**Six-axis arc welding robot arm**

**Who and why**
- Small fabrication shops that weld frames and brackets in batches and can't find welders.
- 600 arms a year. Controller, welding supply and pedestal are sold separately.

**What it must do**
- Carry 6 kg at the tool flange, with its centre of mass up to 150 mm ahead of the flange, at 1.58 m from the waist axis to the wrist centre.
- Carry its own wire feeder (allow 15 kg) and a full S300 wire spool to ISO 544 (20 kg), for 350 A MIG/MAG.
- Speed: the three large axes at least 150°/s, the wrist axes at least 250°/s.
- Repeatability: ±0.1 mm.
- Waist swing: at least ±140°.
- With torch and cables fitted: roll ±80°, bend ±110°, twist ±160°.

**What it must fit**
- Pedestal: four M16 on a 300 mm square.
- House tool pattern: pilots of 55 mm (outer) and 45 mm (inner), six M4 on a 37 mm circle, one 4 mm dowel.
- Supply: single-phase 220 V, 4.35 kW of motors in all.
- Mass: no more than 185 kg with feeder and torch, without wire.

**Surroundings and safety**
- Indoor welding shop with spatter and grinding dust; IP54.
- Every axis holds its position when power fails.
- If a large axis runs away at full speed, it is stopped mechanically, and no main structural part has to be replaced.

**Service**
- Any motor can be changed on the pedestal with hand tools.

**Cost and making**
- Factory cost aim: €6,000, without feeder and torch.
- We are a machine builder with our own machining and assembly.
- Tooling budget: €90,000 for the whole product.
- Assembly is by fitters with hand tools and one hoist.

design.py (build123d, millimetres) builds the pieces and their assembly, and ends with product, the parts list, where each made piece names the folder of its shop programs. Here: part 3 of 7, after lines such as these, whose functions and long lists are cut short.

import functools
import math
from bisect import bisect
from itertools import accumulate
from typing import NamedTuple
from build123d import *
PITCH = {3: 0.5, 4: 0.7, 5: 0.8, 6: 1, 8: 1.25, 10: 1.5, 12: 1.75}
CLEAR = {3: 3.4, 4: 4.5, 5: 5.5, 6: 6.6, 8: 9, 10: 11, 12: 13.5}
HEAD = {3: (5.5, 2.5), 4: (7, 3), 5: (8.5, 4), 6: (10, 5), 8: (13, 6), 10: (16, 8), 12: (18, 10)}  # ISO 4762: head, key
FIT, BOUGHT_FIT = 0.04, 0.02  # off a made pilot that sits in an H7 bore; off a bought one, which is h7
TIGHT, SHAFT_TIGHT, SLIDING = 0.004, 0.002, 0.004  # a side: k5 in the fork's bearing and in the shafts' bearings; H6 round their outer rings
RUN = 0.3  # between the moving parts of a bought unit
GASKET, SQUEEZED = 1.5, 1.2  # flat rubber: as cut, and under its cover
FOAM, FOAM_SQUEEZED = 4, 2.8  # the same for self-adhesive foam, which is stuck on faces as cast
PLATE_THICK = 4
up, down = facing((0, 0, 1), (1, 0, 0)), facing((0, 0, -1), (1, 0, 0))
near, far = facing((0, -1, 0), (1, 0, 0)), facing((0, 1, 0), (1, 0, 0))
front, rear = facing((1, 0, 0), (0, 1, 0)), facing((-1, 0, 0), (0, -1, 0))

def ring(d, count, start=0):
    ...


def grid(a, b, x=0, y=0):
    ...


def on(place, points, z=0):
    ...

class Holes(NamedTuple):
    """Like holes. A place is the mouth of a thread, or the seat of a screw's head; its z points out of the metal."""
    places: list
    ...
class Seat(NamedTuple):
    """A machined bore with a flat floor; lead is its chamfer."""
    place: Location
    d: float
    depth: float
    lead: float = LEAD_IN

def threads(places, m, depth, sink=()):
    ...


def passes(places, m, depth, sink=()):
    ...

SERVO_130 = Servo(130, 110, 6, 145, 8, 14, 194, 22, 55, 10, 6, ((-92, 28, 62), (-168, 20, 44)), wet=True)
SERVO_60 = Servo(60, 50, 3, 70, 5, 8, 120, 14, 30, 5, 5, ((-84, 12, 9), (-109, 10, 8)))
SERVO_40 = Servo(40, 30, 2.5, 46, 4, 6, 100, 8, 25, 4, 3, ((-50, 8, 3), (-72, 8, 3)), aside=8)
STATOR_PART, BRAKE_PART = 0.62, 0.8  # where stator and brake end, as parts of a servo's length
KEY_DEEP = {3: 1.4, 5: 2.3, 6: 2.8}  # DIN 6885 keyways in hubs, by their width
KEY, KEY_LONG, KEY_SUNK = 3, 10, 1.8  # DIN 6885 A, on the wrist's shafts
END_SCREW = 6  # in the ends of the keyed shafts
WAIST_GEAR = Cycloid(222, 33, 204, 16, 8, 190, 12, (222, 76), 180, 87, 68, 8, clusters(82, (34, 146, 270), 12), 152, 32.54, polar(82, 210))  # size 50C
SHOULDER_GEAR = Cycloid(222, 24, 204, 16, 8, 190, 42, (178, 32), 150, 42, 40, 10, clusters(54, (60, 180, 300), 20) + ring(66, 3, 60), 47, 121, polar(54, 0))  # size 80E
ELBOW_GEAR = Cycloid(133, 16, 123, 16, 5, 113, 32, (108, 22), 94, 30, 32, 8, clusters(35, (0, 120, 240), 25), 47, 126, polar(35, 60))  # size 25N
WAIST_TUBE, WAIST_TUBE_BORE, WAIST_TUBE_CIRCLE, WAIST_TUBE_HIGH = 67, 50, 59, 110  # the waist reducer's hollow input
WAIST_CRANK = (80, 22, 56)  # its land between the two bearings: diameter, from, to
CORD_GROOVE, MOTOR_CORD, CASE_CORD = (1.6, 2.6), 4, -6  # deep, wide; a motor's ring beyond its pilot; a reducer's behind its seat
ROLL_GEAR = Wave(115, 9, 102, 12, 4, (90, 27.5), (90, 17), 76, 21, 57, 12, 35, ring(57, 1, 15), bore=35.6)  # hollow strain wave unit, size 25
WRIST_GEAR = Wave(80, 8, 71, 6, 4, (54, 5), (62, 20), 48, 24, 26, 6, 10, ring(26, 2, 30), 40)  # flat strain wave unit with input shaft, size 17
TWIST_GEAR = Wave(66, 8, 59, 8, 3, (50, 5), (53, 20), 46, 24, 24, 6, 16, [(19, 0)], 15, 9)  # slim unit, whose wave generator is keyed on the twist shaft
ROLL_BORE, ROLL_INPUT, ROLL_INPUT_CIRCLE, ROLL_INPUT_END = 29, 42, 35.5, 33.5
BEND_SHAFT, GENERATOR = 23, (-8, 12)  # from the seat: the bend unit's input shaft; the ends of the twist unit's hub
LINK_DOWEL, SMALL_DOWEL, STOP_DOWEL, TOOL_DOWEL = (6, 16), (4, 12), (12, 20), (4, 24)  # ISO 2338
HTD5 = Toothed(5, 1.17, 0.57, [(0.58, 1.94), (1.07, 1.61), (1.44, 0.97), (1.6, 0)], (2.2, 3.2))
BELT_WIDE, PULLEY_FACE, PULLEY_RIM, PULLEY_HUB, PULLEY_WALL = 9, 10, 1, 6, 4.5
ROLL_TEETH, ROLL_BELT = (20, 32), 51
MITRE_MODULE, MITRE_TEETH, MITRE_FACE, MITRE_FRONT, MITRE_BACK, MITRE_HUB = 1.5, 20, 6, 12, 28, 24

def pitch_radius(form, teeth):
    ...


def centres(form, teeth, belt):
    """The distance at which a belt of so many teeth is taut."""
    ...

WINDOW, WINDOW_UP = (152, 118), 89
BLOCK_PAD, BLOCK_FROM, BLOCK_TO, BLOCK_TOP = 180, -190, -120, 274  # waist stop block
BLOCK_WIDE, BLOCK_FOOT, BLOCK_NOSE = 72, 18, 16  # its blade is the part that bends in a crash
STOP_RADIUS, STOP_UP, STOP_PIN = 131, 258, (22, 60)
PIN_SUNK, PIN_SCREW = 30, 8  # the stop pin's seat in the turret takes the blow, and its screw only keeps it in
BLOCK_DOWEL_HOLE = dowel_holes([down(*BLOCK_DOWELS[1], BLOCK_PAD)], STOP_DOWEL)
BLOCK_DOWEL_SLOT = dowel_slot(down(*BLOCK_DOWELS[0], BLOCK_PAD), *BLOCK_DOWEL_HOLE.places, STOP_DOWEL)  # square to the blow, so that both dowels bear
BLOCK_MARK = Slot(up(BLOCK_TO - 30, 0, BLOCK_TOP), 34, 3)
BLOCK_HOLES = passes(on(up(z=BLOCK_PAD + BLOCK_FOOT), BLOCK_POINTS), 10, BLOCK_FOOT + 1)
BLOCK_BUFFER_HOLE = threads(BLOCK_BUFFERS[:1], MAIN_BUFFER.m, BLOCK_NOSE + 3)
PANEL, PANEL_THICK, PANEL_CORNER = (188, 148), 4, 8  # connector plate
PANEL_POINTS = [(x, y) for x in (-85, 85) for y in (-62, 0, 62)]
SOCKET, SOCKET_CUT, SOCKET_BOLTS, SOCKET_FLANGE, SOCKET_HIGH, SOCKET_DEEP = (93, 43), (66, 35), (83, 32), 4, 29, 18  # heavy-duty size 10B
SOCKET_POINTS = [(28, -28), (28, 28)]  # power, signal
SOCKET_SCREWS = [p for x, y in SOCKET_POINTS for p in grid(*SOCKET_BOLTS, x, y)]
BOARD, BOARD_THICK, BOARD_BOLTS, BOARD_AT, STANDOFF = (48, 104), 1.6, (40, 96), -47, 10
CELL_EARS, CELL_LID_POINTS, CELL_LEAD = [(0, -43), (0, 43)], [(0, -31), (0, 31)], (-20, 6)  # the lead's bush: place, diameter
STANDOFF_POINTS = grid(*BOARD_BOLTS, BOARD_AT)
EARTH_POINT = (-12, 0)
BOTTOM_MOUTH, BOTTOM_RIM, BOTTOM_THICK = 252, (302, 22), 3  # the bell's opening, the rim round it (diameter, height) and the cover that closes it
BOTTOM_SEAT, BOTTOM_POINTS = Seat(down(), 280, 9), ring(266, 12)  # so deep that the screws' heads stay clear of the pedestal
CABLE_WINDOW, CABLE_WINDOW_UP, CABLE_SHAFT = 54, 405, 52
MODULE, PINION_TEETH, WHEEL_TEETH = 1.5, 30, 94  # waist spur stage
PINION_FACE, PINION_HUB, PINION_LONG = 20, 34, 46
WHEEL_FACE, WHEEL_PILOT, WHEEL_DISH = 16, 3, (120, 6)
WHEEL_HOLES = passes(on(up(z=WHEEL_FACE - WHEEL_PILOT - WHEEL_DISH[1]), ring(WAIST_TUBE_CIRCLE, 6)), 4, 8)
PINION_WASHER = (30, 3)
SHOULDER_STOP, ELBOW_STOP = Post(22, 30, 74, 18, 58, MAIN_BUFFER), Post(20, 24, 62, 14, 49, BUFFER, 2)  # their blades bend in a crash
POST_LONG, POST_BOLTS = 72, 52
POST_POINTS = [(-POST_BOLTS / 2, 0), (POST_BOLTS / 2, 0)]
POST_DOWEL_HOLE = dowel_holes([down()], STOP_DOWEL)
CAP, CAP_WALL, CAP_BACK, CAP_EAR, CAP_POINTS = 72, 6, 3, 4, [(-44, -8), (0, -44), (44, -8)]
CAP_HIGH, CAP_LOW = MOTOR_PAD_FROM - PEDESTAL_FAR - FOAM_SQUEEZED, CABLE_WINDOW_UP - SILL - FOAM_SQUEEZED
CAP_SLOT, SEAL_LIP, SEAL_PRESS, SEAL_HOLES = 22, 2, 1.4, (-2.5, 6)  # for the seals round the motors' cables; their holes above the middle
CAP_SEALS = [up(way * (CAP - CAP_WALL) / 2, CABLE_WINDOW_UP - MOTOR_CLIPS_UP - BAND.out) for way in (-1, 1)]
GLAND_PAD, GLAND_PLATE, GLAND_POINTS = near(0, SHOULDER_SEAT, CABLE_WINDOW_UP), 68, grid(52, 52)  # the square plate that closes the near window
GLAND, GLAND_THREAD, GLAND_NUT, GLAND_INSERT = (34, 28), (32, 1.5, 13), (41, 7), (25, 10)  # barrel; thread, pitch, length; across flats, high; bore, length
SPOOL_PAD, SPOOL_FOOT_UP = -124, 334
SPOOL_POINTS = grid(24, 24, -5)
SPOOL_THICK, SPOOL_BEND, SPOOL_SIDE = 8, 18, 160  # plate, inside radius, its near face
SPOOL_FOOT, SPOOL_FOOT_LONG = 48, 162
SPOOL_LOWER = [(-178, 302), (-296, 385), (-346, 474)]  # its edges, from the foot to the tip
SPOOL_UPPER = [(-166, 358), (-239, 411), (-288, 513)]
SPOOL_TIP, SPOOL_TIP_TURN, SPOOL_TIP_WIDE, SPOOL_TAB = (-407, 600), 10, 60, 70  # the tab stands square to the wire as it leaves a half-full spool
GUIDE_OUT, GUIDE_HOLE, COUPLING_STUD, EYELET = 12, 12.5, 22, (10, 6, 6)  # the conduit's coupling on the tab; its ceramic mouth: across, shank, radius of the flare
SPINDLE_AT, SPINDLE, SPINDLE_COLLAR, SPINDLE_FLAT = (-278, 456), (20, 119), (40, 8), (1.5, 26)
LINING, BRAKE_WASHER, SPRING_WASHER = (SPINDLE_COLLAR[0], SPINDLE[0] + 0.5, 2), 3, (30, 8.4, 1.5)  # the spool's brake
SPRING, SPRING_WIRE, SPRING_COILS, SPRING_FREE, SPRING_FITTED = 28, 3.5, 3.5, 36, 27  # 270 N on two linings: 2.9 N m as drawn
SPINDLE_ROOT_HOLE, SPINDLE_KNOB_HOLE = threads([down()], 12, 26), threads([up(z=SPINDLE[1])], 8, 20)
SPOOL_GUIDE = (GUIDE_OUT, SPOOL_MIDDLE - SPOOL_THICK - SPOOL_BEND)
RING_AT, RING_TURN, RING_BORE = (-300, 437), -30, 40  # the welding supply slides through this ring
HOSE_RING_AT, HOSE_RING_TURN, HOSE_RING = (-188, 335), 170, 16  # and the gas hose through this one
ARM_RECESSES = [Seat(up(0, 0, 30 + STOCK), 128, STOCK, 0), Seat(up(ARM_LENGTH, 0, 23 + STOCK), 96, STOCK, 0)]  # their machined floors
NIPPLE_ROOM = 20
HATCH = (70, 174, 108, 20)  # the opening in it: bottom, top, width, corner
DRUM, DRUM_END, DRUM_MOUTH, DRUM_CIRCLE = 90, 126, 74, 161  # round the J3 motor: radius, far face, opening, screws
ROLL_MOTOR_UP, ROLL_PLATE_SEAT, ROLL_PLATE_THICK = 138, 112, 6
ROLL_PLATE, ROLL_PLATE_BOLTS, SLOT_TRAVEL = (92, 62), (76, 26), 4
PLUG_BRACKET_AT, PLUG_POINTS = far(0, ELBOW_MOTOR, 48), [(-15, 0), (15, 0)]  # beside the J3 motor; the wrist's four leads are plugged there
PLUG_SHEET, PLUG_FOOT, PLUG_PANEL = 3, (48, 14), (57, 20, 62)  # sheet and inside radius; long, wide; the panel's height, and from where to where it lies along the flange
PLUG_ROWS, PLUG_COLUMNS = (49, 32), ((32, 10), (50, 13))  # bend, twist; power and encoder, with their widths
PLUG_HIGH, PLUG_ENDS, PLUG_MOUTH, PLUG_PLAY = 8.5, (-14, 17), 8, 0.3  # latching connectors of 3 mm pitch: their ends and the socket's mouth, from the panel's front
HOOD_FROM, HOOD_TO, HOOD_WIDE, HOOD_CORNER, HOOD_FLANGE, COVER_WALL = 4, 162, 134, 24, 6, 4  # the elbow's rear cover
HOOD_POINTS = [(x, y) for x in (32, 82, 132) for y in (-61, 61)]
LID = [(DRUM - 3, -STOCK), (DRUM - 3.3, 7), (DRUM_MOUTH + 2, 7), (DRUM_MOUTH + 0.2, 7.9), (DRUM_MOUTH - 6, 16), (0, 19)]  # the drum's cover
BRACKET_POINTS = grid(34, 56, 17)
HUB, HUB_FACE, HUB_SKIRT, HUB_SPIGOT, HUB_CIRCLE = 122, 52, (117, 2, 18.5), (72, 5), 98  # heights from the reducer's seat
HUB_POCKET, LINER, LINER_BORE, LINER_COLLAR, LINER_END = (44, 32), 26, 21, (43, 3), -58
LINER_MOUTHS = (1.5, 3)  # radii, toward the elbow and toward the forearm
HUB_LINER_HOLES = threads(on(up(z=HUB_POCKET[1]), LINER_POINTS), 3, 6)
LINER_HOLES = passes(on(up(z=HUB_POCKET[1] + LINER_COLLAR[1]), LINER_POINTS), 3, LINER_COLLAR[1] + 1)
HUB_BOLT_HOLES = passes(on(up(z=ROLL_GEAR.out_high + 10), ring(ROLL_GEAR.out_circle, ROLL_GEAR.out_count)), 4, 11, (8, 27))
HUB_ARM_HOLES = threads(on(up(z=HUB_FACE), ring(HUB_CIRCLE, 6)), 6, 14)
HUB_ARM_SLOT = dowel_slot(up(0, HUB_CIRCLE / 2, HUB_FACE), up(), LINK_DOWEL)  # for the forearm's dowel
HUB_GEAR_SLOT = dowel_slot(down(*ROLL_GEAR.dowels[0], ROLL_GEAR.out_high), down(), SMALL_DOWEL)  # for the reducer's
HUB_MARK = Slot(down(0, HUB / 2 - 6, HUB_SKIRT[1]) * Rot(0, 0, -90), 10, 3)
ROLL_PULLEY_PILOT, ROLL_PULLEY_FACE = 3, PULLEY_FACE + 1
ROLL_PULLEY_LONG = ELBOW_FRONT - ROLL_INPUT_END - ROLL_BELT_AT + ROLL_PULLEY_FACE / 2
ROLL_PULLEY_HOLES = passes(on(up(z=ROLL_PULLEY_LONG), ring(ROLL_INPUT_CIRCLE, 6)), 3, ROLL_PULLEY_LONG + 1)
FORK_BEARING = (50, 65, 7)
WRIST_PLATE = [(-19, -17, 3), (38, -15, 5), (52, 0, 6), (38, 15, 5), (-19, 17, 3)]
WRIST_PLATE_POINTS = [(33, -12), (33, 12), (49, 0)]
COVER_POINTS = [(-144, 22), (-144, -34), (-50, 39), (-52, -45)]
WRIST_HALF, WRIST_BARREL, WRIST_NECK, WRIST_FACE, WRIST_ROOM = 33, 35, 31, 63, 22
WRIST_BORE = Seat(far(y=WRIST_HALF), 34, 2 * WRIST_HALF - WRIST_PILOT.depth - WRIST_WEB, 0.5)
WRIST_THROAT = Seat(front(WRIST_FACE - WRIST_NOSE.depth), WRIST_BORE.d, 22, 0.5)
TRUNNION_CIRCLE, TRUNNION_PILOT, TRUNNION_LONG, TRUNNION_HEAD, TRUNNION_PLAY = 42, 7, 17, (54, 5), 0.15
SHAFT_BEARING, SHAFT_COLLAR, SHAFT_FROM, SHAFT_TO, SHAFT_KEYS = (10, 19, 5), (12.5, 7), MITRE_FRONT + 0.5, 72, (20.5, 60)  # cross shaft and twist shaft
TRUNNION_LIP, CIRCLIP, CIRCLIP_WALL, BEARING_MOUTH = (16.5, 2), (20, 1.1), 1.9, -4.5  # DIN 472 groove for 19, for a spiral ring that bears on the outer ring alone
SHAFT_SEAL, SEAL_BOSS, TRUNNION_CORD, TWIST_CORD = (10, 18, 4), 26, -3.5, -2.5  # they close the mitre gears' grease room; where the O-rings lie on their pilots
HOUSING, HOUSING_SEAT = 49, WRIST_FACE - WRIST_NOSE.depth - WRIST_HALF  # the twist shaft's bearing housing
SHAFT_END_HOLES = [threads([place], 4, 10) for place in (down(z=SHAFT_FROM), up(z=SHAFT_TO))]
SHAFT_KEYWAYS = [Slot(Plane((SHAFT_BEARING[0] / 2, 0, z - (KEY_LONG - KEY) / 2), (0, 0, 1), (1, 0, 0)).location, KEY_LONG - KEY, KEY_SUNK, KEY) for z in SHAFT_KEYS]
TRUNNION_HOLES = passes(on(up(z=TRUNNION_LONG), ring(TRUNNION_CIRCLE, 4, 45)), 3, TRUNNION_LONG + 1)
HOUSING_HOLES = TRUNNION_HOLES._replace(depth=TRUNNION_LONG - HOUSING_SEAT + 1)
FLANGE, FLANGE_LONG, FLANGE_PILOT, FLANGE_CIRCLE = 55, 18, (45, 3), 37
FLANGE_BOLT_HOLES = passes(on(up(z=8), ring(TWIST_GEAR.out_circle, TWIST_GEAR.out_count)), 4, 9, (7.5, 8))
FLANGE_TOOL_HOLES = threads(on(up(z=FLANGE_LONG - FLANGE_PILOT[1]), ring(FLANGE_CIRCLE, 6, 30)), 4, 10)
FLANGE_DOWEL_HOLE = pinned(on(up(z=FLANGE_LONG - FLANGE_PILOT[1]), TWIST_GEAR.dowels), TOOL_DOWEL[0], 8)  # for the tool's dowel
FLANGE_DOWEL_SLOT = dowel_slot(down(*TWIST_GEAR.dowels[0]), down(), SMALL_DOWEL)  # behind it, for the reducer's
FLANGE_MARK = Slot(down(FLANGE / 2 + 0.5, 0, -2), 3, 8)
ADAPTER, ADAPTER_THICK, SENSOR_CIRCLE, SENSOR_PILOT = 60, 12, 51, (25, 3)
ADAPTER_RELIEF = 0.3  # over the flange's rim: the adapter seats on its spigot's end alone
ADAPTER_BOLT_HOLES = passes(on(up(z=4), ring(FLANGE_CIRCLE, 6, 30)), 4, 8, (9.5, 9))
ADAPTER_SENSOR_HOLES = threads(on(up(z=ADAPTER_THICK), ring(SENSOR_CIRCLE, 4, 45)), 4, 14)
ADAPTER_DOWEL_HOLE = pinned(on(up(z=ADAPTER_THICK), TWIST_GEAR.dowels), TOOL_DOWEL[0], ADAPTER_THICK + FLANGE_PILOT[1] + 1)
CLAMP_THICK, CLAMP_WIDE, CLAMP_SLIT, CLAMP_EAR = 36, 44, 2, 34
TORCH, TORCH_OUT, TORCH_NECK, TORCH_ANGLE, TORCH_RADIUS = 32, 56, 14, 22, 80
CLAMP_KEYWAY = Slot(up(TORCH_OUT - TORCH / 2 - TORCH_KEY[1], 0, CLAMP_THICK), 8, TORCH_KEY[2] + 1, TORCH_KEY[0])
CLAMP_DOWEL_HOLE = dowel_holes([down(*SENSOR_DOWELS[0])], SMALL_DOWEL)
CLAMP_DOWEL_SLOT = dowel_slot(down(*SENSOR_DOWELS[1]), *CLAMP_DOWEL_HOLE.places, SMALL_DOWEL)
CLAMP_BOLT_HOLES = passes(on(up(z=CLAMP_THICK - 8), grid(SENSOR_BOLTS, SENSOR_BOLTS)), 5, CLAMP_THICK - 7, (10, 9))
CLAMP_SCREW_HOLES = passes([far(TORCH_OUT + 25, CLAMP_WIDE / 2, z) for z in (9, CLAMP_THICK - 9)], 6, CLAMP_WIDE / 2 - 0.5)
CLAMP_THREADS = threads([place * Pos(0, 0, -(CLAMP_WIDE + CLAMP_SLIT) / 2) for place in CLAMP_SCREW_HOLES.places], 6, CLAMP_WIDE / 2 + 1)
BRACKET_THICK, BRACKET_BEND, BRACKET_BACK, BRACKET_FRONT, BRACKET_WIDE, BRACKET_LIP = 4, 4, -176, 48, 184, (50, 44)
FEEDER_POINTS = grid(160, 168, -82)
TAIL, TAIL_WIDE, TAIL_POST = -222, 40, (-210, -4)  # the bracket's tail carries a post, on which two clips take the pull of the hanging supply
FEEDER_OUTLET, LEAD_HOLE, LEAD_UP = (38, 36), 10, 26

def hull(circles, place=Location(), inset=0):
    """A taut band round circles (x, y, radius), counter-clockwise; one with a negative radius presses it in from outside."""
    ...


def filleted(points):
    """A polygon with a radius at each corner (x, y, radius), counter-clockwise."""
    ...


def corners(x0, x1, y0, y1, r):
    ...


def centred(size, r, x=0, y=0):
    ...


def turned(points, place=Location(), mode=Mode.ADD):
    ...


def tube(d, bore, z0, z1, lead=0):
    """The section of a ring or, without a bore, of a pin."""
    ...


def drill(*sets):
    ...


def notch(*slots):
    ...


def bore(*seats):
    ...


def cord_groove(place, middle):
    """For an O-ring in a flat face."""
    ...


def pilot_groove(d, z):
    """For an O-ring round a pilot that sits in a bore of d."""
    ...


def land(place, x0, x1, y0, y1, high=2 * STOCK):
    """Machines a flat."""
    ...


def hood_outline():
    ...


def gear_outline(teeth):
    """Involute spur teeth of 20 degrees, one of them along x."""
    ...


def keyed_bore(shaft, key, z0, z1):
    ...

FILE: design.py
def make_window_cap():
    """It lies on foam, against the pedestal and on the sill; three feet set the squeeze."""
    r = CAP / 2
    with BuildPart() as cap:
        extrude(hull([(0, 0, r), (r - 1, CAP_LOW - 1, 1), (1 - r, CAP_LOW - 1, 1)]), CAP_HIGH)
        for x, y in CAP_POINTS:
            root = (math.copysign(r - 7, x), y) if x else (0, 7 - r)
            extrude(hull([(x, y, 6), (*root, 6)]), CAP_EAR)
            turned(tube(8, 0, -FOAM_SQUEEZED, 0), up(x, y))
        extrude(hull([(0, 0, r), (r - 8, CAP_LOW + 8, 8), (8 - r, CAP_LOW + 8, 8)], inset=CAP_WALL), CAP_HIGH - CAP_BACK, mode=Mode.SUBTRACT)
        for place in CAP_SEALS:
            land(place, -CAP_WALL, CAP_WALL, -CAP_SLOT / 2, CAP_SLOT / 2, CAP_HIGH - CAP_BACK)
        drill(passes(on(up(z=CAP_EAR), CAP_POINTS), 4, CAP_EAR + FOAM_SQUEEZED))
    return cap.part


def wheel_section():
    tip, top, pilot = MODULE * (WHEEL_TEETH + 2) / 2, WHEEL_FACE - WHEEL_PILOT, WAIST_TUBE / 2
    dish, web = WHEEL_DISH[0] / 2, top - WHEEL_DISH[1]
    return [(tip, -WHEEL_PILOT), (tip, top)], [(dish, top), (dish - 3, web), (WAIST_TUBE_BORE / 2, web), (WAIST_TUBE_BORE / 2, 0), (pilot, 0), (pilot, 0.5 - WHEEL_PILOT), (pilot + 0.5, -WHEEL_PILOT)]


def make_centre_gear():
    with BuildPart() as wheel:
        extrude(gear_outline(WHEEL_TEETH).moved(Pos(0, 0, -WHEEL_PILOT)), WHEEL_FACE, (0, 0, 1))
        inner = wheel_section()[1]
        turned([(0, inner[0][1]), *inner, (0, inner[-1][1])], mode=Mode.SUBTRACT)
        drill(WHEEL_HOLES)
    return wheel.part


def make_waist_pinion():
    with BuildPart() as pinion:
        extrude(gear_outline(PINION_TEETH), PINION_FACE, (0, 0, 1))
        turned([(0, PINION_FACE), (PINION_HUB / 2, PINION_FACE), (PINION_HUB / 2, PINION_LONG - 0.5), (PINION_HUB / 2 - 0.5, PINION_LONG), (0, PINION_LONG)])
        keyed_bore(SERVO_130.shaft, SERVO_130.key, 0, PINION_LONG)
        bore(Seat(up(z=PINION_LONG), SERVO_130.shaft, 1, 0.5))
    return pinion.part


def make_stop_pin():
    with BuildPart() as pin:
        turned(tube(STOP_PIN[0] - FIT, CLEAR[PIN_SCREW], 0, STOP_PIN[1], 0.5))
    return pin.part


def make_stop_block():
    with BuildPart() as block:
        with BuildSketch(Plane.YZ.offset(BLOCK_FROM)) as section:
            with Locations((0, BLOCK_PAD)):
                Rectangle(BLOCK_WIDE, BLOCK_FOOT, align=(Align.CENTER, Align.MIN))
                Rectangle(BLOCK_NOSE, BLOCK_TOP - BLOCK_PAD, align=(Align.CENTER, Align.MIN))
        extrude(section.sketch, BLOCK_TO - BLOCK_FROM)
        drill(BLOCK_HOLES, BLOCK_BUFFER_HOLE, BLOCK_DOWEL_HOLE)
        notch(BLOCK_MARK, BLOCK_DOWEL_SLOT)
    return block.part


def post_holes(p):
    return passes(on(up(z=p.foot), POST_POINTS), 10, p.foot + 1)


def buffer_hole(p):
    return threads([front(p.thick / 2 - p.back, 0, p.buffer_up)], p.buffer.m, p.thick + 2 * PITCH[p.buffer.m])


def stop_post(p):
    with BuildPart() as post:
        Box(POST_LONG, p.wide, p.foot, align=(Align.CENTER, Align.CENTER, Align.MIN))
        with Locations((-p.back, 0, 0)):
            Box(p.thick, p.wide, p.high, align=(Align.CENTER, Align.CENTER, Align.MIN))
        drill(post_holes(p), buffer_hole(p), POST_DOWEL_HOLE)
    return post.part


def make_stop_post():
    return stop_post(ELBOW_STOP)


def make_shoulder_stop():
    return stop_post(SHOULDER_STOP)


def hub_section():
    r, spigot, (skirt, start, under), pilot = HUB / 2, HUB_SPIGOT[0] / 2 - FIT / 2, HUB_SKIRT, ROLL_GEAR.out / 2
    top, (pocket, floor) = HUB_FACE + HUB_SPIGOT[1], HUB_POCKET
    outer = [(r - 0.5, start), (r, start + 0.5), (r, HUB_FACE - 3), (r - 3, HUB_FACE), (spigot, HUB_FACE), (spigot, top - 0.5), (spigot - 0.5, top)]
    inner = [(pocket / 2, top), (pocket / 2, floor), (LINER / 2 + 0.5, floor), (LINER / 2, floor - 0.5), (LINER / 2, ROLL_GEAR.out_high), (pilot, ROLL_GEAR.out_high), (pilot, under + 0.5), (pilot + 0.5, under), (skirt / 2, under), (skirt / 2, start)]
    return outer, inner

def make_roll_hub():
    with BuildPart() as hub:
        turned(sum(hub_section(), []))
        drill(HUB_BOLT_HOLES, HUB_ARM_HOLES, HUB_LINER_HOLES)
        notch(HUB_MARK, HUB_ARM_SLOT, HUB_GEAR_SLOT)
    return hub.part


def liner_section():
    r, seat, floor, top = LINER / 2 - 0.3, LINER / 2 - 0.05, HUB_POCKET[1], HUB_POCKET[1] + LINER_COLLAR[1]
    outer = [(r - 0.3, LINER_END), (r, LINER_END + 0.3), (r, ROLL_GEAR.out_high - 1), (seat, ROLL_GEAR.out_high), (seat, floor), (LINER_COLLAR[0] / 2, floor), (LINER_COLLAR[0] / 2, top)]
    inside, bulge = LINER_BORE / 2, 1 - 0.5**0.5
    mouth = lambda end, way, edge: [(inside + edge, end), (inside + bulge * edge, end + way * bulge * edge, "arc"), (inside, end + way * edge)]
    return outer, mouth(top, -1, LINER_MOUTHS[1]) + mouth(LINER_END, 1, LINER_MOUTHS[0])[::-1]


def make_roll_liner():
    with BuildPart() as liner:
        turned(sum(liner_section(), []))
        drill(LINER_HOLES)
    return liner.part


def grooves(form, teeth, place, long):
    """A pulley's round-bottomed grooves, the first along x."""
    tip, (deep, wide) = pitch_radius(form, teeth) - form.land, form.groove
    slot = [(tip - deep + wide / 2, 0, wide / 2), (tip + wide, 0, wide / 2)]
    extrude([hull(slot, place * Rot(0, 0, 360 * k / teeth)) for k in range(teeth)], long, mode=Mode.SUBTRACT)


def pulley_section():
    r, pilot = pitch_radius(HTD5, ROLL_TEETH[1]) - HTD5.land, ROLL_INPUT / 2
    return [(r, -ROLL_PULLEY_PILOT), (r, ROLL_PULLEY_LONG)], [(ROLL_BORE / 2, ROLL_PULLEY_LONG), (ROLL_BORE / 2, 0), (pilot, 0), (pilot, 0.5 - ROLL_PULLEY_PILOT), (pilot + 0.5, -ROLL_PULLEY_PILOT)]


def make_roll_pulley():
    with BuildPart() as pulley:
        turned(sum(pulley_section(), []))
        grooves(HTD5, ROLL_TEETH[1], up(z=ROLL_PULLEY_LONG - ROLL_PULLEY_FACE), ROLL_PULLEY_FACE)
        drill(ROLL_PULLEY_HOLES)
    return pulley.part


def trunnion_stack():
    """Where its two bearings begin; those of the twist shaft lie alike."""
    outer = TRUNNION_LONG - TRUNNION_LIP[1] - SHAFT_BEARING[2]
    return outer - SHAFT_COLLAR[1] - SHAFT_BEARING[2], outer


def bearing_bore(stock=0):
    seat, lip = SHAFT_BEARING[1] / 2 + SLIDING - stock, TRUNNION_LONG - TRUNNION_LIP[1]
    return [(TRUNNION_LIP[0] / 2, TRUNNION_LONG), (TRUNNION_LIP[0] / 2, lip), (seat, lip), (seat, BEARING_MOUTH + 0.3), (seat + 0.3, BEARING_MOUTH)]


def circlip_groove():
    turned(tube(CIRCLIP[0], 0, trunnion_stack()[0] - CIRCLIP[1], trunnion_stack()[0]), mode=Mode.SUBTRACT)


def trunnion_section(stock=0):  # its loose pilot lets it line up with the fork's bearing
    pilot, r, head = (WRIST_BORE.d - TRUNNION_PLAY) / 2, FORK_BEARING[0] / 2 + TIGHT + stock, TRUNNION_LONG - TRUNNION_HEAD[1]
    seal, boss, top = SHAFT_SEAL[1] / 2, SEAL_BOSS / 2, TRUNNION_LONG + SHAFT_SEAL[2]
    outer = [(pilot - 0.5, -TRUNNION_PILOT), (pilot, 0.5 - TRUNNION_PILOT), (pilot, 0), (r - 0.5, 0), (r, 0.5), (r, head), (TRUNNION_HEAD[0] / 2, head), (TRUNNION_HEAD[0] / 2, TRUNNION_LONG), (boss, TRUNNION_LONG), (boss, top)]
    return outer, [(seal + 0.3, top), (seal, top - 0.5), (seal, TRUNNION_LONG), *bearing_bore(stock), (MITRE_HUB / 2 + 1, BEARING_MOUTH), (MITRE_HUB / 2 + 1, -TRUNNION_PILOT)]


def make_trunnion():
    with BuildPart() as trunnion:
        turned(sum(trunnion_section(), []))
        circlip_groove()
        pilot_groove(WRIST_BORE.d, TRUNNION_CORD)
        drill(TRUNNION_HOLES)
    return trunnion.part


def housing_section(stock=0):
    pilot = (WRIST_THROAT.d - FIT / 2) / 2
    return [(pilot - 0.5, BEARING_MOUTH), (pilot, BEARING_MOUTH + 0.5), (pilot, HOUSING_SEAT), (HOUSING / 2, HOUSING_SEAT), (HOUSING / 2, TRUNNION_LONG)], bearing_bore(stock)


def make_twist_housing():
    with BuildPart() as housing:
        turned(sum(housing_section(), []))
        circlip_groove()
        drill(HOUSING_HOLES)
    return housing.part


FORK_SPACER = (TRUNNION_HEAD[0], FORK_BEARING[0] + 0.1, TRUNNION_LONG - TRUNNION_HEAD[1] - FORK_BEARING[2])  # outside, bore, length
SHAFT_SPACER = (SHAFT_BEARING[1] - 0.1, TRUNNION_LIP[0], SHAFT_COLLAR[1])
MITRE_SHIM = (SHAFT_COLLAR[0], SHAFT_BEARING[0] + 0.05, WRIST_HALF + trunnion_stack()[0] - MITRE_BACK)  # its length sets a mitre gear's mounting distance


def spacer(d, inside, long):
    with BuildPart() as bush:
        turned(tube(d, inside, 0, long))
    return bush.part


def make_fork_spacer():
    return spacer(*FORK_SPACER)


def make_shaft_spacer():
    return spacer(*SHAFT_SPACER)


def make_mitre_shim():
    return spacer(*MITRE_SHIM)


def shaft_section(stock=0):  # gear and pulley slide on, the bearings are pressed on, the seal runs just outside them
    r, seat, collar, wide = (SHAFT_BEARING[0] - FIT / 2) / 2, SHAFT_BEARING[0] / 2 + SHAFT_TIGHT + stock, SHAFT_COLLAR[0] / 2, SHAFT_BEARING[2]
    inner, outer = (WRIST_HALF + z for z in trunnion_stack())
    return [(r - 0.5, SHAFT_FROM), (r, SHAFT_FROM + 0.5), (r, inner - 0.5), (seat, inner), (seat, inner + wide), (collar, inner + wide),
            (collar, outer), (seat, outer), (seat, outer + wide), (r + stock, outer + wide + 0.5), (r + stock, SHAFT_TO - 0.5), (r - 0.5, SHAFT_TO)]


def make_mitre_shaft():
    with BuildPart() as shaft:
        turned([(0, SHAFT_FROM), *shaft_section(), (0, SHAFT_TO)])
        notch(*SHAFT_KEYWAYS)
        drill(*SHAFT_END_HOLES)
    return shaft.part


def flange_section():
    """Outside, the tool's pilot and the reducer's."""
    r, pilot, recess, floor = FLANGE / 2, TWIST_GEAR.out / 2, FLANGE_PILOT[0] / 2, FLANGE_LONG - FLANGE_PILOT[1]
    outer = [(r - 0.5, -2), (r, -1.5), (r, FLANGE_LONG - 0.5), (r - 0.5, FLANGE_LONG)]
    return outer, [(recess + 0.5, FLANGE_LONG), (recess, FLANGE_LONG - 0.5), (recess, floor), (0, floor)], [(0, 0), (pilot, 0), (pilot, -1.5), (pilot + 0.5, -2)]


def make_tool_flange():
    with BuildPart() as flange:
        turned(sum(flange_section(), []))
        drill(FLANGE_BOLT_HOLES, FLANGE_TOOL_HOLES, FLANGE_DOWEL_HOLE)
        notch(FLANGE_MARK, FLANGE_DOWEL_SLOT)
    return flange.part


def adapter_section():
    r, spigot, low = ADAPTER / 2, FLANGE_PILOT[0] / 2 - FIT / 2, -FLANGE_PILOT[1]
    return [(spigot - 0.5, low), (spigot, low + 0.5), (spigot, ADAPTER_RELIEF), (r - 0.5, ADAPTER_RELIEF), (r, ADAPTER_RELIEF + 0.5), (r, ADAPTER_THICK - 0.5), (r - 0.5, ADAPTER_THICK)]


def make_sensor_adapter():
    with BuildPart() as adapter:
        outer = adapter_section()
        turned([(0, outer[0][1]), *outer, (0, ADAPTER_THICK)])
        bore(Seat(up(z=ADAPTER_THICK), *SENSOR_PILOT, 0.5))
        drill(ADAPTER_BOLT_HOLES, ADAPTER_SENSOR_HOLES, ADAPTER_DOWEL_HOLE)
    return adapter.part


def clamp_outline():
    r, end = CLAMP_WIDE / 2, TORCH_OUT + CLAMP_EAR
    return [(end - 4, 4 - r, 4), (end - 4, r - 4, 4), (0, 0, r)]


def make_torch_clamp():
    with BuildPart() as clamp:
        extrude(hull(clamp_outline()), CLAMP_THICK)
        bore(Seat(up(TORCH_OUT, 0, CLAMP_THICK), TORCH, CLAMP_THICK + 1))
        land(up(TORCH_OUT), 0, CLAMP_EAR + 1, -CLAMP_SLIT / 2, CLAMP_SLIT / 2, CLAMP_THICK)
        notch(CLAMP_KEYWAY, CLAMP_DOWEL_SLOT)
        drill(CLAMP_BOLT_HOLES, CLAMP_SCREW_HOLES, CLAMP_THREADS, CLAMP_DOWEL_HOLE)
    return clamp.part


def spindle_section():
    r, long, (collar, thick) = SPINDLE[0] / 2 - FIT, SPINDLE[1], SPINDLE_COLLAR
    return [(collar / 2, 0), (collar / 2, thick), (r, thick), (r, long - 1), (r - 1, long)]


def make_spool_spindle():
    deep, long = SPINDLE_FLAT
    with BuildPart() as spindle:
        turned([(0, 0), *spindle_section(), (0, SPINDLE[1])])
        land(front(SPINDLE[0] / 2 - deep), -SPINDLE[0], SPINDLE[0], SPINDLE[1] - long, SPINDLE[1])  # for the brake washer
        drill(SPINDLE_ROOT_HOLE, SPINDLE_KNOB_HOLE)
    return spindle.part


def make_brake_spring():
    return spacer(SPRING, SPRING - 2 * SPRING_WIRE, SPRING_FITTED)


# ---------------------------------------------------------------- sheet pieces
class Flat(NamedTuple):
    """A flat piece: its outline and openings as bands round circles, its cut holes (x, y, d) and its threads."""
    thick: float
    outline: list
    holes: list = []
    openings: list = []
    tapped: list = []


def flat_piece(flat, shape=hull):
    with BuildPart() as plate:
        with BuildSketch():
            add(shape(flat.outline)) if len(flat.outline) > 1 else Circle(flat.outline[0][2])
            for opening in flat.openings:
                add(shape(opening), mode=Mode.SUBTRACT)
            for x, y, d in flat.holes:
                with Locations((x, y)):
                    Circle(d / 2, mode=Mode.SUBTRACT)
        extrude(amount=flat.thick)
        drill(*flat.tapped)
    return plate.part


def sized(points, d):
    return [(x, y, d) for x, y in points]


def slots(points, m, way):
    return [[(x + k * way[0] * SLOT_TRAVEL / 2, y + k * way[1] * SLOT_TRAVEL / 2, CLEAR[m] / 2) for k in (-1, 1)] for x, y in points]


def horseshoe(half, leg, back, wall, end, corner):
    """The corners of a U whose legs run along y, from its back to their end."""
    side = [(half, back, corner), (half, end, 1), (half - leg, end, 1), (half - leg, back + wall, max(corner - wall, 3))]
    return side + [(-x, y, r) for x, y, r in side[::-1]]


def tapped_through(points, m, thick):
    return threads(on(up(z=thick), points), m, thick + 2 * PITCH[m])


CONNECTOR_PLATE = Flat(PANEL_THICK, centred(PANEL, PANEL_CORNER), [*sized(PANEL_POINTS, CLEAR[5]), *sized(STANDOFF_POINTS, CLEAR[3]), (BOARD_AT, *CELL_LEAD)], [centred(SOCKET_CUT, 2, x, y) for x, y in SOCKET_POINTS],
                       [tapped_through([*SOCKET_SCREWS, EARTH_POINT, *[(BOARD_AT + x, y) for x, y in CELL_EARS]], 4, PANEL_THICK)])  # the seats of earth lug and standoffs are masked, and stay bare
CONNECTOR_GASKET = Flat(GASKET, centred(PANEL, PANEL_CORNER), sized(PANEL_POINTS, CLEAR[5]), [centred(WINDOW, 10)])
BOTTOM_PLATE = Flat(BOTTOM_THICK, [(0, 0, BOTTOM_SEAT.d / 2 - 0.5)], sized(BOTTOM_POINTS, CLEAR[4]))
BOTTOM_GASKET = Flat(GASKET, [(0, 0, BOTTOM_SEAT.d / 2 - 0.5)], [*sized(BOTTOM_POINTS, CLEAR[4]), (0, 0, BOTTOM_MOUTH + 2)])
WASHER_PLATE = Flat(PINION_WASHER[1], [(0, 0, PINION_WASHER[0] / 2)], [(0, 0, CLEAR[END_SCREW])])
SHOULDER_RING, ELBOW_RING = (Flat(PLATE_THICK, [(0, 0, seat.d / 2 - 0.5)], [*sized(c.out_points, CLEAR[c.out_m]), (0, 0, NIPPLE_ROOM)])
                             for seat, c in zip(ARM_RECESSES, (SHOULDER_GEAR, ELBOW_GEAR)))  # they spread the carrier screws' load on the aluminium
ROLL_MOTOR_PLATE = Flat(ROLL_PLATE_THICK, centred(ROLL_PLATE, 5), [(0, 0, SERVO_60.pilot + 0.3)], slots(grid(*ROLL_PLATE_BOLTS), 5, (0, 1)), [tapped_through(ring(SERVO_60.circle, 4, 45), 5, ROLL_PLATE_THICK)])
WRIST_MOTOR_PLATE = Flat(PLATE_THICK, WRIST_PLATE, [(0, 0, SERVO_40.pilot + 0.3)], slots(WRIST_PLATE_POINTS, 4, (1, 0)), [tapped_through(ring(SERVO_40.circle, 4, 45), 4, PLATE_THICK)])
HOOD_GASKET = Flat(GASKET, hood_outline(), sized(HOOD_POINTS, CLEAR[4]), [corners(HOOD_FROM + 8, HOOD_TO - 8, -HATCH[2] / 2, HATCH[2] / 2, HOOD_CORNER - 8)])
DRUM_GASKET = Flat(GASKET, [(0, 0, LID[0][0])], [*sized(ring(DRUM_CIRCLE, 6), CLEAR[4]), (0, 0, 2 * DRUM_MOUTH)])
SIDE_GASKET = Flat(GASKET, [(46, -46.5, 46), (46, 46.5, 46), (-151, 46, 13), (-151, -57, 14), (-85, -58.5, 100), (-8, -46.5, 60)], sized(COVER_POINTS, CLEAR[4]),
                   [[(42, -42.5, 42), (42, 42.5, 42), (-41, 42.5, 2), (-46, 33, 5), (-54, 33, 5), (-59, 42.5, 2), (-137, 41, 3), (-137, 16, 3), (-146.5, 16, 3), (-146.5, -23, 3), (-137, -23, 3), (-137, -52, 3),
                     (-85, -54.5, 60), (-62, -51, 2), (-56, -39, 5), (-48, -39, 5), (-43, -48, 2), (-8, -42.5, 60)]])  # corners and their radii
GLAND_COVER, GLAND_GASKET = (Flat(thick, centred((GLAND_PLATE, GLAND_PLATE), 6), [*sized(GLAND_POINTS, CLEAR[4]), (0, 0, d)]) for thick, d in ((PLATE_THICK, GLAND_THREAD[0] + 0.5), (GASKET, CABLE_WINDOW)))
CAP_GASKET = Flat(FOAM, horseshoe(CAP / 2, CAP_WALL, -CAP / 2, CAP_WALL, CAP_LOW + FOAM_SQUEEZED, CAP / 2 - 0.5))
SILL_GASKET = Flat(FOAM, horseshoe(CAP / 2, 2 * CAP_WALL, -CAP_HIGH, CAP_WALL, 0, 1))
BARE_BOARD = Flat(BOARD_THICK, centred(BOARD, 2), sized(grid(*BOARD_BOLTS), 3.2))


def make_connector_plate():
    return flat_piece(CONNECTOR_PLATE)


def make_connector_gasket():
    return flat_piece(CONNECTOR_GASKET)


def make_bottom_cover():
    return flat_piece(BOTTOM_PLATE)


def make_bottom_gasket():
    return flat_piece(BOTTOM_GASKET)


def make_pinion_washer():
    return flat_piece(WASHER_PLATE)


def make_roll_motor_plate():
    return flat_piece(ROLL_MOTOR_PLATE)


def make_wrist_motor_plate():
    return flat_piece(WRIST_MOTOR_PLATE)


def make_elbow_gasket():
    return flat_piece(HOOD_GASKET)


def make_drum_gasket():
    return flat_piece(DRUM_GASKET)


def make_side_gasket():
    return flat_piece(SIDE_GASKET, filleted)


def make_gland_plate():
    return flat_piece(GLAND_COVER)


def make_gland_gasket():
    return flat_piece(GLAND_GASKET)


def make_cap_gasket():
    return flat_piece(CAP_GASKET, filleted)


def make_sill_gasket():
    return flat_piece(SILL_GASKET, filleted)


def make_shoulder_ring():
    return flat_piece(SHOULDER_RING)


def make_elbow_ring():
    return flat_piece(ELBOW_RING)


def make_brake_washer():
    """The spindle's flat keeps it from turning, and with it spring and knob."""
    r = SPINDLE[0] / 2 + 0.15
    with BuildPart() as washer:
        with BuildSketch():
            Circle(LINING[0] / 2)
            Circle(r, mode=Mode.SUBTRACT)
            with Locations((r - SPINDLE_FLAT[0], 0)):
                Rectangle(2 * SPINDLE_FLAT[0], 1.2 * r, align=(Align.MIN, Align.CENTER))
        extrude(amount=BRAKE_WASHER)
    return washer.part


def make_encoder_board():
    return flat_piece(BARE_BOARD)


def flange_end(place, thick, radius, long):
    """Where a flange bent up by 90 degrees stands. place is the middle of the bend's start on the underside, with y leading into the bend."""
    return place * Pos(0, radius + thick, radius + thick) * Rot(90, 0, 0) * Pos(0, long, 0)


def bend_up(place, wide, thick, radius, long, corner):
    revolve(Face(Wire.make_polygon([(x, 0, z) for x, z in ((-wide / 2, 0), (wide / 2, 0), (wide / 2, thick), (-wide / 2, thick))])).moved(place), Axis((place * Pos(0, 0, radius + thick)).position, Plane(place).x_dir), 90)
    with BuildSketch(Plane(flange_end(place, thick, radius, 0))) as leg:
        Rectangle(wide, long, align=(Align.CENTER, Align.MIN))
        fillet(leg.vertices().group_by(Axis.Y)[-1], corner)
    extrude(leg.sketch, thick)


# The spool arm lies flat in its own x and y; these are the robot's x and -z.
SPOOL_ROOT = up(SPOOL_PAD - SPOOL_THICK - SPOOL_BEND, -SPOOL_FOOT_UP) * Rot(0, 0, -90)
SPOOL_END = up(SPOOL_TIP[0], -SPOOL_TIP[1]) * Rot(0, 0, 180 - SPOOL_TIP_TURN)
SPOOL_ROOT_DOWN = SPOOL_ROOT * Pos(0, 0, SPOOL_THICK) * Rot(0, 180, 0)  # the foot is bent the other way than the tab
SPOOL_FOOT_HOLES = passes(on(flange_end(SPOOL_ROOT_DOWN, SPOOL_THICK, SPOOL_BEND, 0), [(y, x + SPOOL_SIDE - SPOOL_BEND) for x, y in SPOOL_POINTS], SPOOL_THICK), 8, SPOOL_THICK)
SPOOL_GUIDE_HOLE = Holes(on(flange_end(SPOOL_END, SPOOL_THICK, SPOOL_BEND, 0), [SPOOL_GUIDE], SPOOL_THICK), GUIDE_HOLE, SPOOL_THICK)
SPOOL_HOLES = [(SPINDLE_AT[0], -SPINDLE_AT[1], CLEAR[12]), *[(x, -z, CLEAR[6]) for x, z in (RING_AT, HOSE_RING_AT)]]


def spool_corners():
    at = lambda place, x, y=0: tuple((place * Pos(x, y)).position)[:2]
    tip = SPOOL_TIP_WIDE / 2
    return [at(SPOOL_ROOT, -SPOOL_FOOT / 2), at(SPOOL_ROOT, -SPOOL_FOOT / 2, -8), *[(x, -z) for x, z in SPOOL_LOWER], at(SPOOL_END, tip, -8), at(SPOOL_END, tip), at(SPOOL_END, -tip), at(SPOOL_END, -tip, -8), *[(x, -z) for x, z in SPOOL_UPPER[::-1]], at(SPOOL_ROOT, SPOOL_FOOT / 2)]


def make_spool_arm():
    with BuildPart() as arm:
        extrude(Face(Wire.make_polygon(spool_corners())), SPOOL_THICK, (0, 0, 1))
        bend_up(SPOOL_ROOT_DOWN, SPOOL_FOOT, SPOOL_THICK, SPOOL_BEND, SPOOL_FOOT_LONG, 6)
        bend_up(SPOOL_END, SPOOL_TIP_WIDE, SPOOL_THICK, SPOOL_BEND, SPOOL_TAB, 8)
        drill(*[Holes([up(x, y, SPOOL_THICK)], d, SPOOL_THICK) for x, y, d in SPOOL_HOLES], SPOOL_FOOT_HOLES, SPOOL_GUIDE_HOLE)
    return arm.part


BRACKET_NOSE = up(BRACKET_FRONT) * Rot(0, 0, -90)


def bracket_corners():
    half, lip = BRACKET_WIDE / 2, BRACKET_LIP[0] / 2
    side = [(TAIL, TAIL_WIDE / 2 - 6), (TAIL + 6, TAIL_WIDE / 2), (BRACKET_BACK, TAIL_WIDE), (BRACKET_BACK, half - 6), (BRACKET_BACK + 6, half), (14, half), (BRACKET_FRONT - 6, 44), (BRACKET_FRONT - 6, lip), (BRACKET_FRONT, lip)]
    return [(x, -y) for x, y in side] + side[::-1]


def make_feeder_bracket():
    with BuildPart() as bracket:
        extrude(Face(Wire.make_polygon(bracket_corners())), BRACKET_THICK, (0, 0, 1))
        bend_up(BRACKET_NOSE, BRACKET_LIP[0], BRACKET_THICK, BRACKET_BEND, BRACKET_LIP[1], 8)
        drill(passes(on(up(z=BRACKET_THICK), [*BRACKET_POINTS, *FEEDER_POINTS, TAIL_POST]), 6, BRACKET_THICK),
              Holes([flange_end(BRACKET_NOSE, BRACKET_THICK, BRACKET_BEND, LEAD_UP) * Pos(0, 0, BRACKET_THICK)], LEAD_HOLE, BRACKET_THICK))
    return bracket.part


PLUG_BEND = up(PLUG_FOOT[0] / 2) * Rot(0, 0, -90)
PLUG_FLANGE = flange_end(PLUG_BEND, PLUG_SHEET, PLUG_SHEET, 0)


def plug_panel():
    """It lies on the end of the flange, with a cut-out for each socket."""
    high, start, end = PLUG_PANEL
    with BuildSketch() as panel:
        add(hull(corners(-PLUG_FOOT[1] / 2, high, start, end, 3)))
        for y, wide in PLUG_COLUMNS:
            with Locations(*[(x, y) for x in PLUG_ROWS]):
                Rectangle(PLUG_HIGH + PLUG_PLAY, wide + PLUG_PLAY, mode=Mode.SUBTRACT)
    return panel.sketch


def make_plug_bracket():
    with BuildPart() as bracket:
        Box(*PLUG_FOOT, PLUG_SHEET, align=(Align.CENTER, Align.CENTER, Align.MIN))
        bend_up(PLUG_BEND, PLUG_FOOT[1], PLUG_SHEET, PLUG_SHEET, PLUG_PANEL[2], 3)
        extrude(plug_panel().moved(PLUG_FLANGE), PLUG_SHEET)
        drill(passes(on(up(z=PLUG_SHEET), PLUG_POINTS), 4, PLUG_SHEET))
    return bracket.part


# ---------------------------------------------------------------- bought: servo motors, shaft along z from the flange's face, plugs along x
def plain(places, d, depth):
    """Holes in a bought part."""
    add([Solid.make_cylinder(d / 2, depth).moved(place * Pos(0, 0, -depth)) for place in places], mode=Mode.SUBTRACT)


def fitted_key(shaft, key, z0, z1):
    """It comes in the shaft of a bought unit."""
    extrude(hull([(0, z0, key / 2), (0, z1, key / 2)], front()), shaft / 2 + KEY_DEEP[key] - 0.3)


def servo_section(s, z):
    """The square frame, with its corners left free for the four screws."""
    notch = s.circle / 8**0.5 - HEAD[s.m][0] / 2 - 0.8
    with BuildSketch(Plane.XY.offset(z)) as frame:
        Rectangle(s.side, s.side)
        with PolarLocations(0, 4):
            add(hull(corners(notch, s.side, notch, s.side, HEAD[s.m][0] / 2)), mode=Mode.SUBTRACT)
    return frame.sketch


def make_servo_stator(s):
    with BuildPart() as stator:
        extrude(hull(centred((s.side, s.side), s.side / 16)), -s.flange)
        extrude(servo_section(s, -s.flange), s.flange - STATOR_PART * s.length)
        turned(tube(s.pilot - BOUGHT_FIT, 0, -1, s.pilot_high, 0.5))
        turned(tube(0.56 * s.side, 0, -s.length, -s.flange - 4), mode=Mode.SUBTRACT)
        turned(tube(s.shaft + 3 + 2 * RUN, 0, -s.length, s.pilot_high), mode=Mode.SUBTRACT)
        plain(on(up(), ring(s.circle, 4, 45)), CLEAR[s.m], s.flange)
        if s.wet:
            cord_groove(up(), s.pilot + MOTOR_CORD)
    return stator.part


def make_servo_rotor(s):
    with BuildPart() as rotor:
        turned(tube(s.shaft, 0, 0, s.shaft_long, 0.5))
        turned(tube(s.shaft + 3, 0, -0.9 * s.length, s.shoulder))
        turned(tube(0.56 * s.side - 2 * RUN, 0, 6 - STATOR_PART * s.length, -s.flange - 6))  # magnets
        turned(tube(0.6 * s.side, 0, -0.7 * s.length - 2, -0.7 * s.length))  # brake disc
        turned(tube(0.4 * s.side, 0, -0.9 * s.length - 1, -0.9 * s.length))  # code disc
        fitted_key(s.shaft, s.key, s.shoulder + 6, s.shaft_long - 6)
        if s.wet:
            plain([up(z=s.shaft_long)], END_SCREW, 19)
    return rotor.part


def make_servo_brake(s):
    with BuildPart() as brake:
        extrude(servo_section(s, -STATOR_PART * s.length), (STATOR_PART - BRAKE_PART) * s.length)
        turned(tube(0.6 * s.side + 2, 0, -0.7 * s.length - 2 - RUN, -0.7 * s.length + RUN), mode=Mode.SUBTRACT)
        turned(tube(s.shaft + 3 + 2 * RUN, 0, -s.length, 0), mode=Mode.SUBTRACT)
    return brake.part


def make_servo_encoder(s):
    with BuildPart() as encoder:
        extrude(hull(centred((s.side, 0.75 * s.side), 0.3 * s.side), up(z=-s.length)), (1 - BRAKE_PART) * s.length)
        fillet(encoder.faces().sort_by(Axis.Z)[0].edges(), s.side / 20)
        turned(tube(0.6 * s.side, 0, -0.95 * s.length, 0), mode=Mode.SUBTRACT)
    return encoder.part


def plug_ends(s):
    """Where the power and the encoder cable leave: angled toward the flange on the large motors."""
    return [up(s.side / 2 + out - d / 2, 0, z + 1.1 * d) if out > d else front(s.side / 2 + out, s.aside, z) for z, d, out in s.plugs]


def make_servo_plugs(s):
    with BuildPart() as plugs:
        for (z, d, out), end in zip(s.plugs, plug_ends(s)):
            if out > d:
                turned([(0, 0), (0.55 * d, 0), (0.55 * d, 3), (0.4 * d, 3), (0.4 * d, 10), (0.5 * d, 10), (0.5 * d, 20), (0.42 * d, 20), (0.42 * d, out - d / 2), (0, out - d / 2)], front(s.side / 2, 0, z))
                turned(tube(d, 0, -1.6 * d, 0, 2), end)
            else:
                extrude(hull(centred((d, d), 1.5), front(s.side / 2, s.aside, z)), out)
    return plugs.part


# ---------------------------------------------------------------- bought: reducers, z from the seat toward the output
def out_threads(c):
    return threads(on(up(z=c.out_high), c.out_points), c.out_m, 2 * c.out_m + 3)


def main_bearing(unit, play=0):
    """The land between the two rows of a reducer's output bearing, which keeps its output in its case."""
    return tube(unit.out + unit.flange / 3 + 2 * play, unit.out - 2, unit.flange / 2 - play, unit.flange - 1.5 + play)


def make_cycloid_case(c):
    with BuildPart() as case:
        turned(tube(c.od, 0, 0, c.flange, 0.5))
        turned(tube(c.nose[0], 0, c.flange - 1, c.nose[1], 0.5))
        turned(tube(c.pilot - BOUGHT_FIT, 0, -c.back, 1, 0.5))
        pilot_groove(c.pilot, CASE_CORD)
        turned(tube(c.out + 2 * RUN, 0, -c.back, c.nose[1]), mode=Mode.SUBTRACT)
        turned(main_bearing(c, RUN), mode=Mode.SUBTRACT)
        plain(on(up(z=c.flange), ring(c.circle, c.count)), CLEAR[c.m], c.flange)
        if c.nose[0] == c.od:  # flutes down to the screws
            extrude([hull([(c.circle / 2, 0, 7.2), (c.od / 2, 0, 7.2)], Rot(0, 0, 360 * k / c.count) * up(z=c.flange)) for k in range(c.count)], c.nose[1], mode=Mode.SUBTRACT)
    return case.part


def make_cycloid_carrier(c):
    with BuildPart() as carrier:
        turned(tube(c.out - BOUGHT_FIT, c.bore, max(2 - c.back, -7 if c is WAIST_GEAR else -c.back), c.out_high, 0.5))
        turned(main_bearing(c))
        plain(out_threads(c).places, c.out_m, out_threads(c).depth)
        plain([up(*c.dowel, c.out_high)], LINK_DOWEL[0], LINK_DOWEL[1] / 2)
        if c is WAIST_GEAR:
            turned(tube(WAIST_CRANK[0] + 2 * RUN, 0, WAIST_CRANK[1] - RUN, WAIST_CRANK[2] + RUN), mode=Mode.SUBTRACT)
        cord_groove(up(z=c.out_high), c.seal)
    return carrier.part

def make_input_gear(c, s, gap):
    """The reducer's input gear, bored for a motor whose flange lies gap behind the seat."""
    end = s.shaft_long - gap
    with BuildPart() as gear:
        turned(tube(c.bore - 2, 0, s.shoulder - gap, 4, 0.5))
        turned(tube(c.bore - 10, 0, 0, c.out_high - 3, 0.5))
        keyed_bore(s.shaft, s.key, s.shoulder - gap, end + 0.5)
        drill(passes([up(z=end + 10)], END_SCREW, 10, (12, 60)))
    return gear.part


def make_waist_input():
    with BuildPart() as shaft:
        turned(tube(WAIST_TUBE - BOUGHT_FIT, WAIST_TUBE_BORE, -5, WAIST_TUBE_HIGH, 0.3))
        turned(tube(WAIST_CRANK[0], WAIST_TUBE_BORE, *WAIST_CRANK[1:]))
        plain(on(up(z=WAIST_TUBE_HIGH), ring(WAIST_TUBE_CIRCLE, 6)), 4, 12)
    return shaft.part


def make_wave_case(w):
    with BuildPart() as case:
        turned(tube(w.od, 0, 0, w.flange, 0.3))
        turned(tube(w.back[0] - BOUGHT_FIT, 0, -w.back[1], 1, 0.5))
        turned(tube(w.nose[0] - BOUGHT_FIT, 0, 1, w.nose[1], 0.5))
        turned(tube(w.out + 2 * RUN, 0, 2, w.nose[1]), mode=Mode.SUBTRACT)
        turned(main_bearing(w, RUN), mode=Mode.SUBTRACT)
        turned(tube(w.shaft + 2 * RUN, 0, -w.back[1], 2), mode=Mode.SUBTRACT)
        plain(on(up(z=w.flange), ring(w.circle, w.count)), CLEAR[w.m], w.flange)
        if w is TWIST_GEAR:
            pilot_groove(w.back[0], TWIST_CORD)
    return case.part


def wave_threads(w):
    return threads(on(up(z=w.out_high), ring(w.out_circle, w.out_count)), 4, 8)


def make_wave_output(w):
    with BuildPart() as output:
        turned(tube(w.out - BOUGHT_FIT, 0, 2 + RUN, w.out_high, 0.4))
        turned(main_bearing(w))
        turned(tube(w.shaft + 2 * RUN, 0, 0, GENERATOR[1] + RUN), mode=Mode.SUBTRACT)
        plain(wave_threads(w).places, 4, wave_threads(w).depth)
        plain(on(up(z=w.out_high), w.dowels), SMALL_DOWEL[0], SMALL_DOWEL[1] / 2)
        if w.bore:
            plain([up(z=w.out_high)], w.bore, w.out_high)
        if w.seal:
            cord_groove(up(z=w.out_high), w.seal)
    return output.part


def make_roll_input():
    with BuildPart() as shaft:
        turned(tube(ROLL_GEAR.shaft, ROLL_BORE, -ROLL_INPUT_END, ROLL_GEAR.out_high - 1))
        turned(tube(ROLL_INPUT - BOUGHT_FIT, ROLL_BORE, -ROLL_INPUT_END, -ROLL_GEAR.back[1] - RUN, 0.3))
        plain(on(down(z=-ROLL_INPUT_END), ring(ROLL_INPUT_CIRCLE, 6)), 3, 5)
    return shaft.part


def make_bend_input():
    with BuildPart() as shaft:
        turned(tube(WRIST_GEAR.shaft, 0, -BEND_SHAFT, GENERATOR[1] - 1, 0.5))
        fitted_key(WRIST_GEAR.shaft, KEY, 4 - BEND_SHAFT, -WRIST_GEAR.back[1] - 4)
    return shaft.part


def make_twist_input():
    """The wave generator's hub, which a screw draws against the end of the twist shaft."""
    with BuildPart() as hub:
        turned(tube(TWIST_GEAR.shaft, CLEAR[4], *GENERATOR, 0.5))
        keyed_bore(SHAFT_BEARING[0], KEY, GENERATOR[0], SHAFT_TO - WRIST_FACE)
    return hub.part


# ---------------------------------------------------------------- bought: belts, pulleys, mitre gears, bearings, seals
def make_belt(form, teeth, count):
    """Round pulleys at the origin and along x, with a tooth on the far side of the first."""
    (r1, r2), apart = (pitch_radius(form, n) for n in teeth), centres(form, teeth, count)
    lean = math.asin((r1 - r2) / apart)
    wrap, run = r1 * (math.pi / 2 + lean), apart * math.cos(lean)

    def point(s, out):
        s = (s + count * form.pitch / 2) % (count * form.pitch) - count * form.pitch / 2
        side, s = math.copysign(1, s), abs(s)
        if s < wrap:
            return -(r1 + out) * math.cos(s / r1), side * (r1 + out) * math.sin(s / r1)
        if s < wrap + run:
            return (r1 + out) * math.sin(lean) + (s - wrap) * math.cos(lean), side * ((r1 + out) * math.cos(lean) - (s - wrap) * math.sin(lean))
        turn = math.pi / 2 - lean - (s - wrap - run) / r2
        return apart + (r2 + out) * math.cos(turn), side * (r2 + out) * math.sin(turn)

    tooth = [(-along, deep) for along, deep in form.tooth[::-1]] + form.tooth
    with BuildPart() as belt:
        extrude(hull([(0, 0, r1 + form.back), (apart, 0, r2 + form.back)]), BELT_WIDE / 2, both=True)
        extrude(Face(Wire.make_polygon([point(k * form.pitch + along, -form.land - deep) for k in range(count) for along, deep in tooth])), BELT_WIDE, both=True, mode=Mode.SUBTRACT)
    return belt.part


def make_pulley(form, teeth, shaft, key, flanged=True):
    """Its hub's end lies on z = 0, its keyway along x, and along y the set screw that keeps it from sliding."""
    r, rim, top = pitch_radius(form, teeth), PULLEY_RIM * flanged, PULLEY_HUB + PULLEY_FACE + 2 * PULLEY_RIM
    with BuildPart() as pulley:
        turned(tube(2 * (r - form.land), 0, PULLEY_HUB + rim, top - rim))
        grooves(form, teeth, up(z=PULLEY_HUB + rim), top - PULLEY_HUB - 2 * rim)
        for z in (PULLEY_HUB, top - rim) * flanged:
            turned(tube(round(2 * r + 3), 0, z, z + rim))
        turned(tube(shaft + 2 * PULLEY_WALL, 0, 0, PULLEY_HUB))
        keyed_bore(shaft, key, 0, top)
        plain([far(0, shaft / 2 + PULLEY_WALL, PULLEY_HUB / 2)], 4, PULLEY_WALL + 2)
    return pulley.part
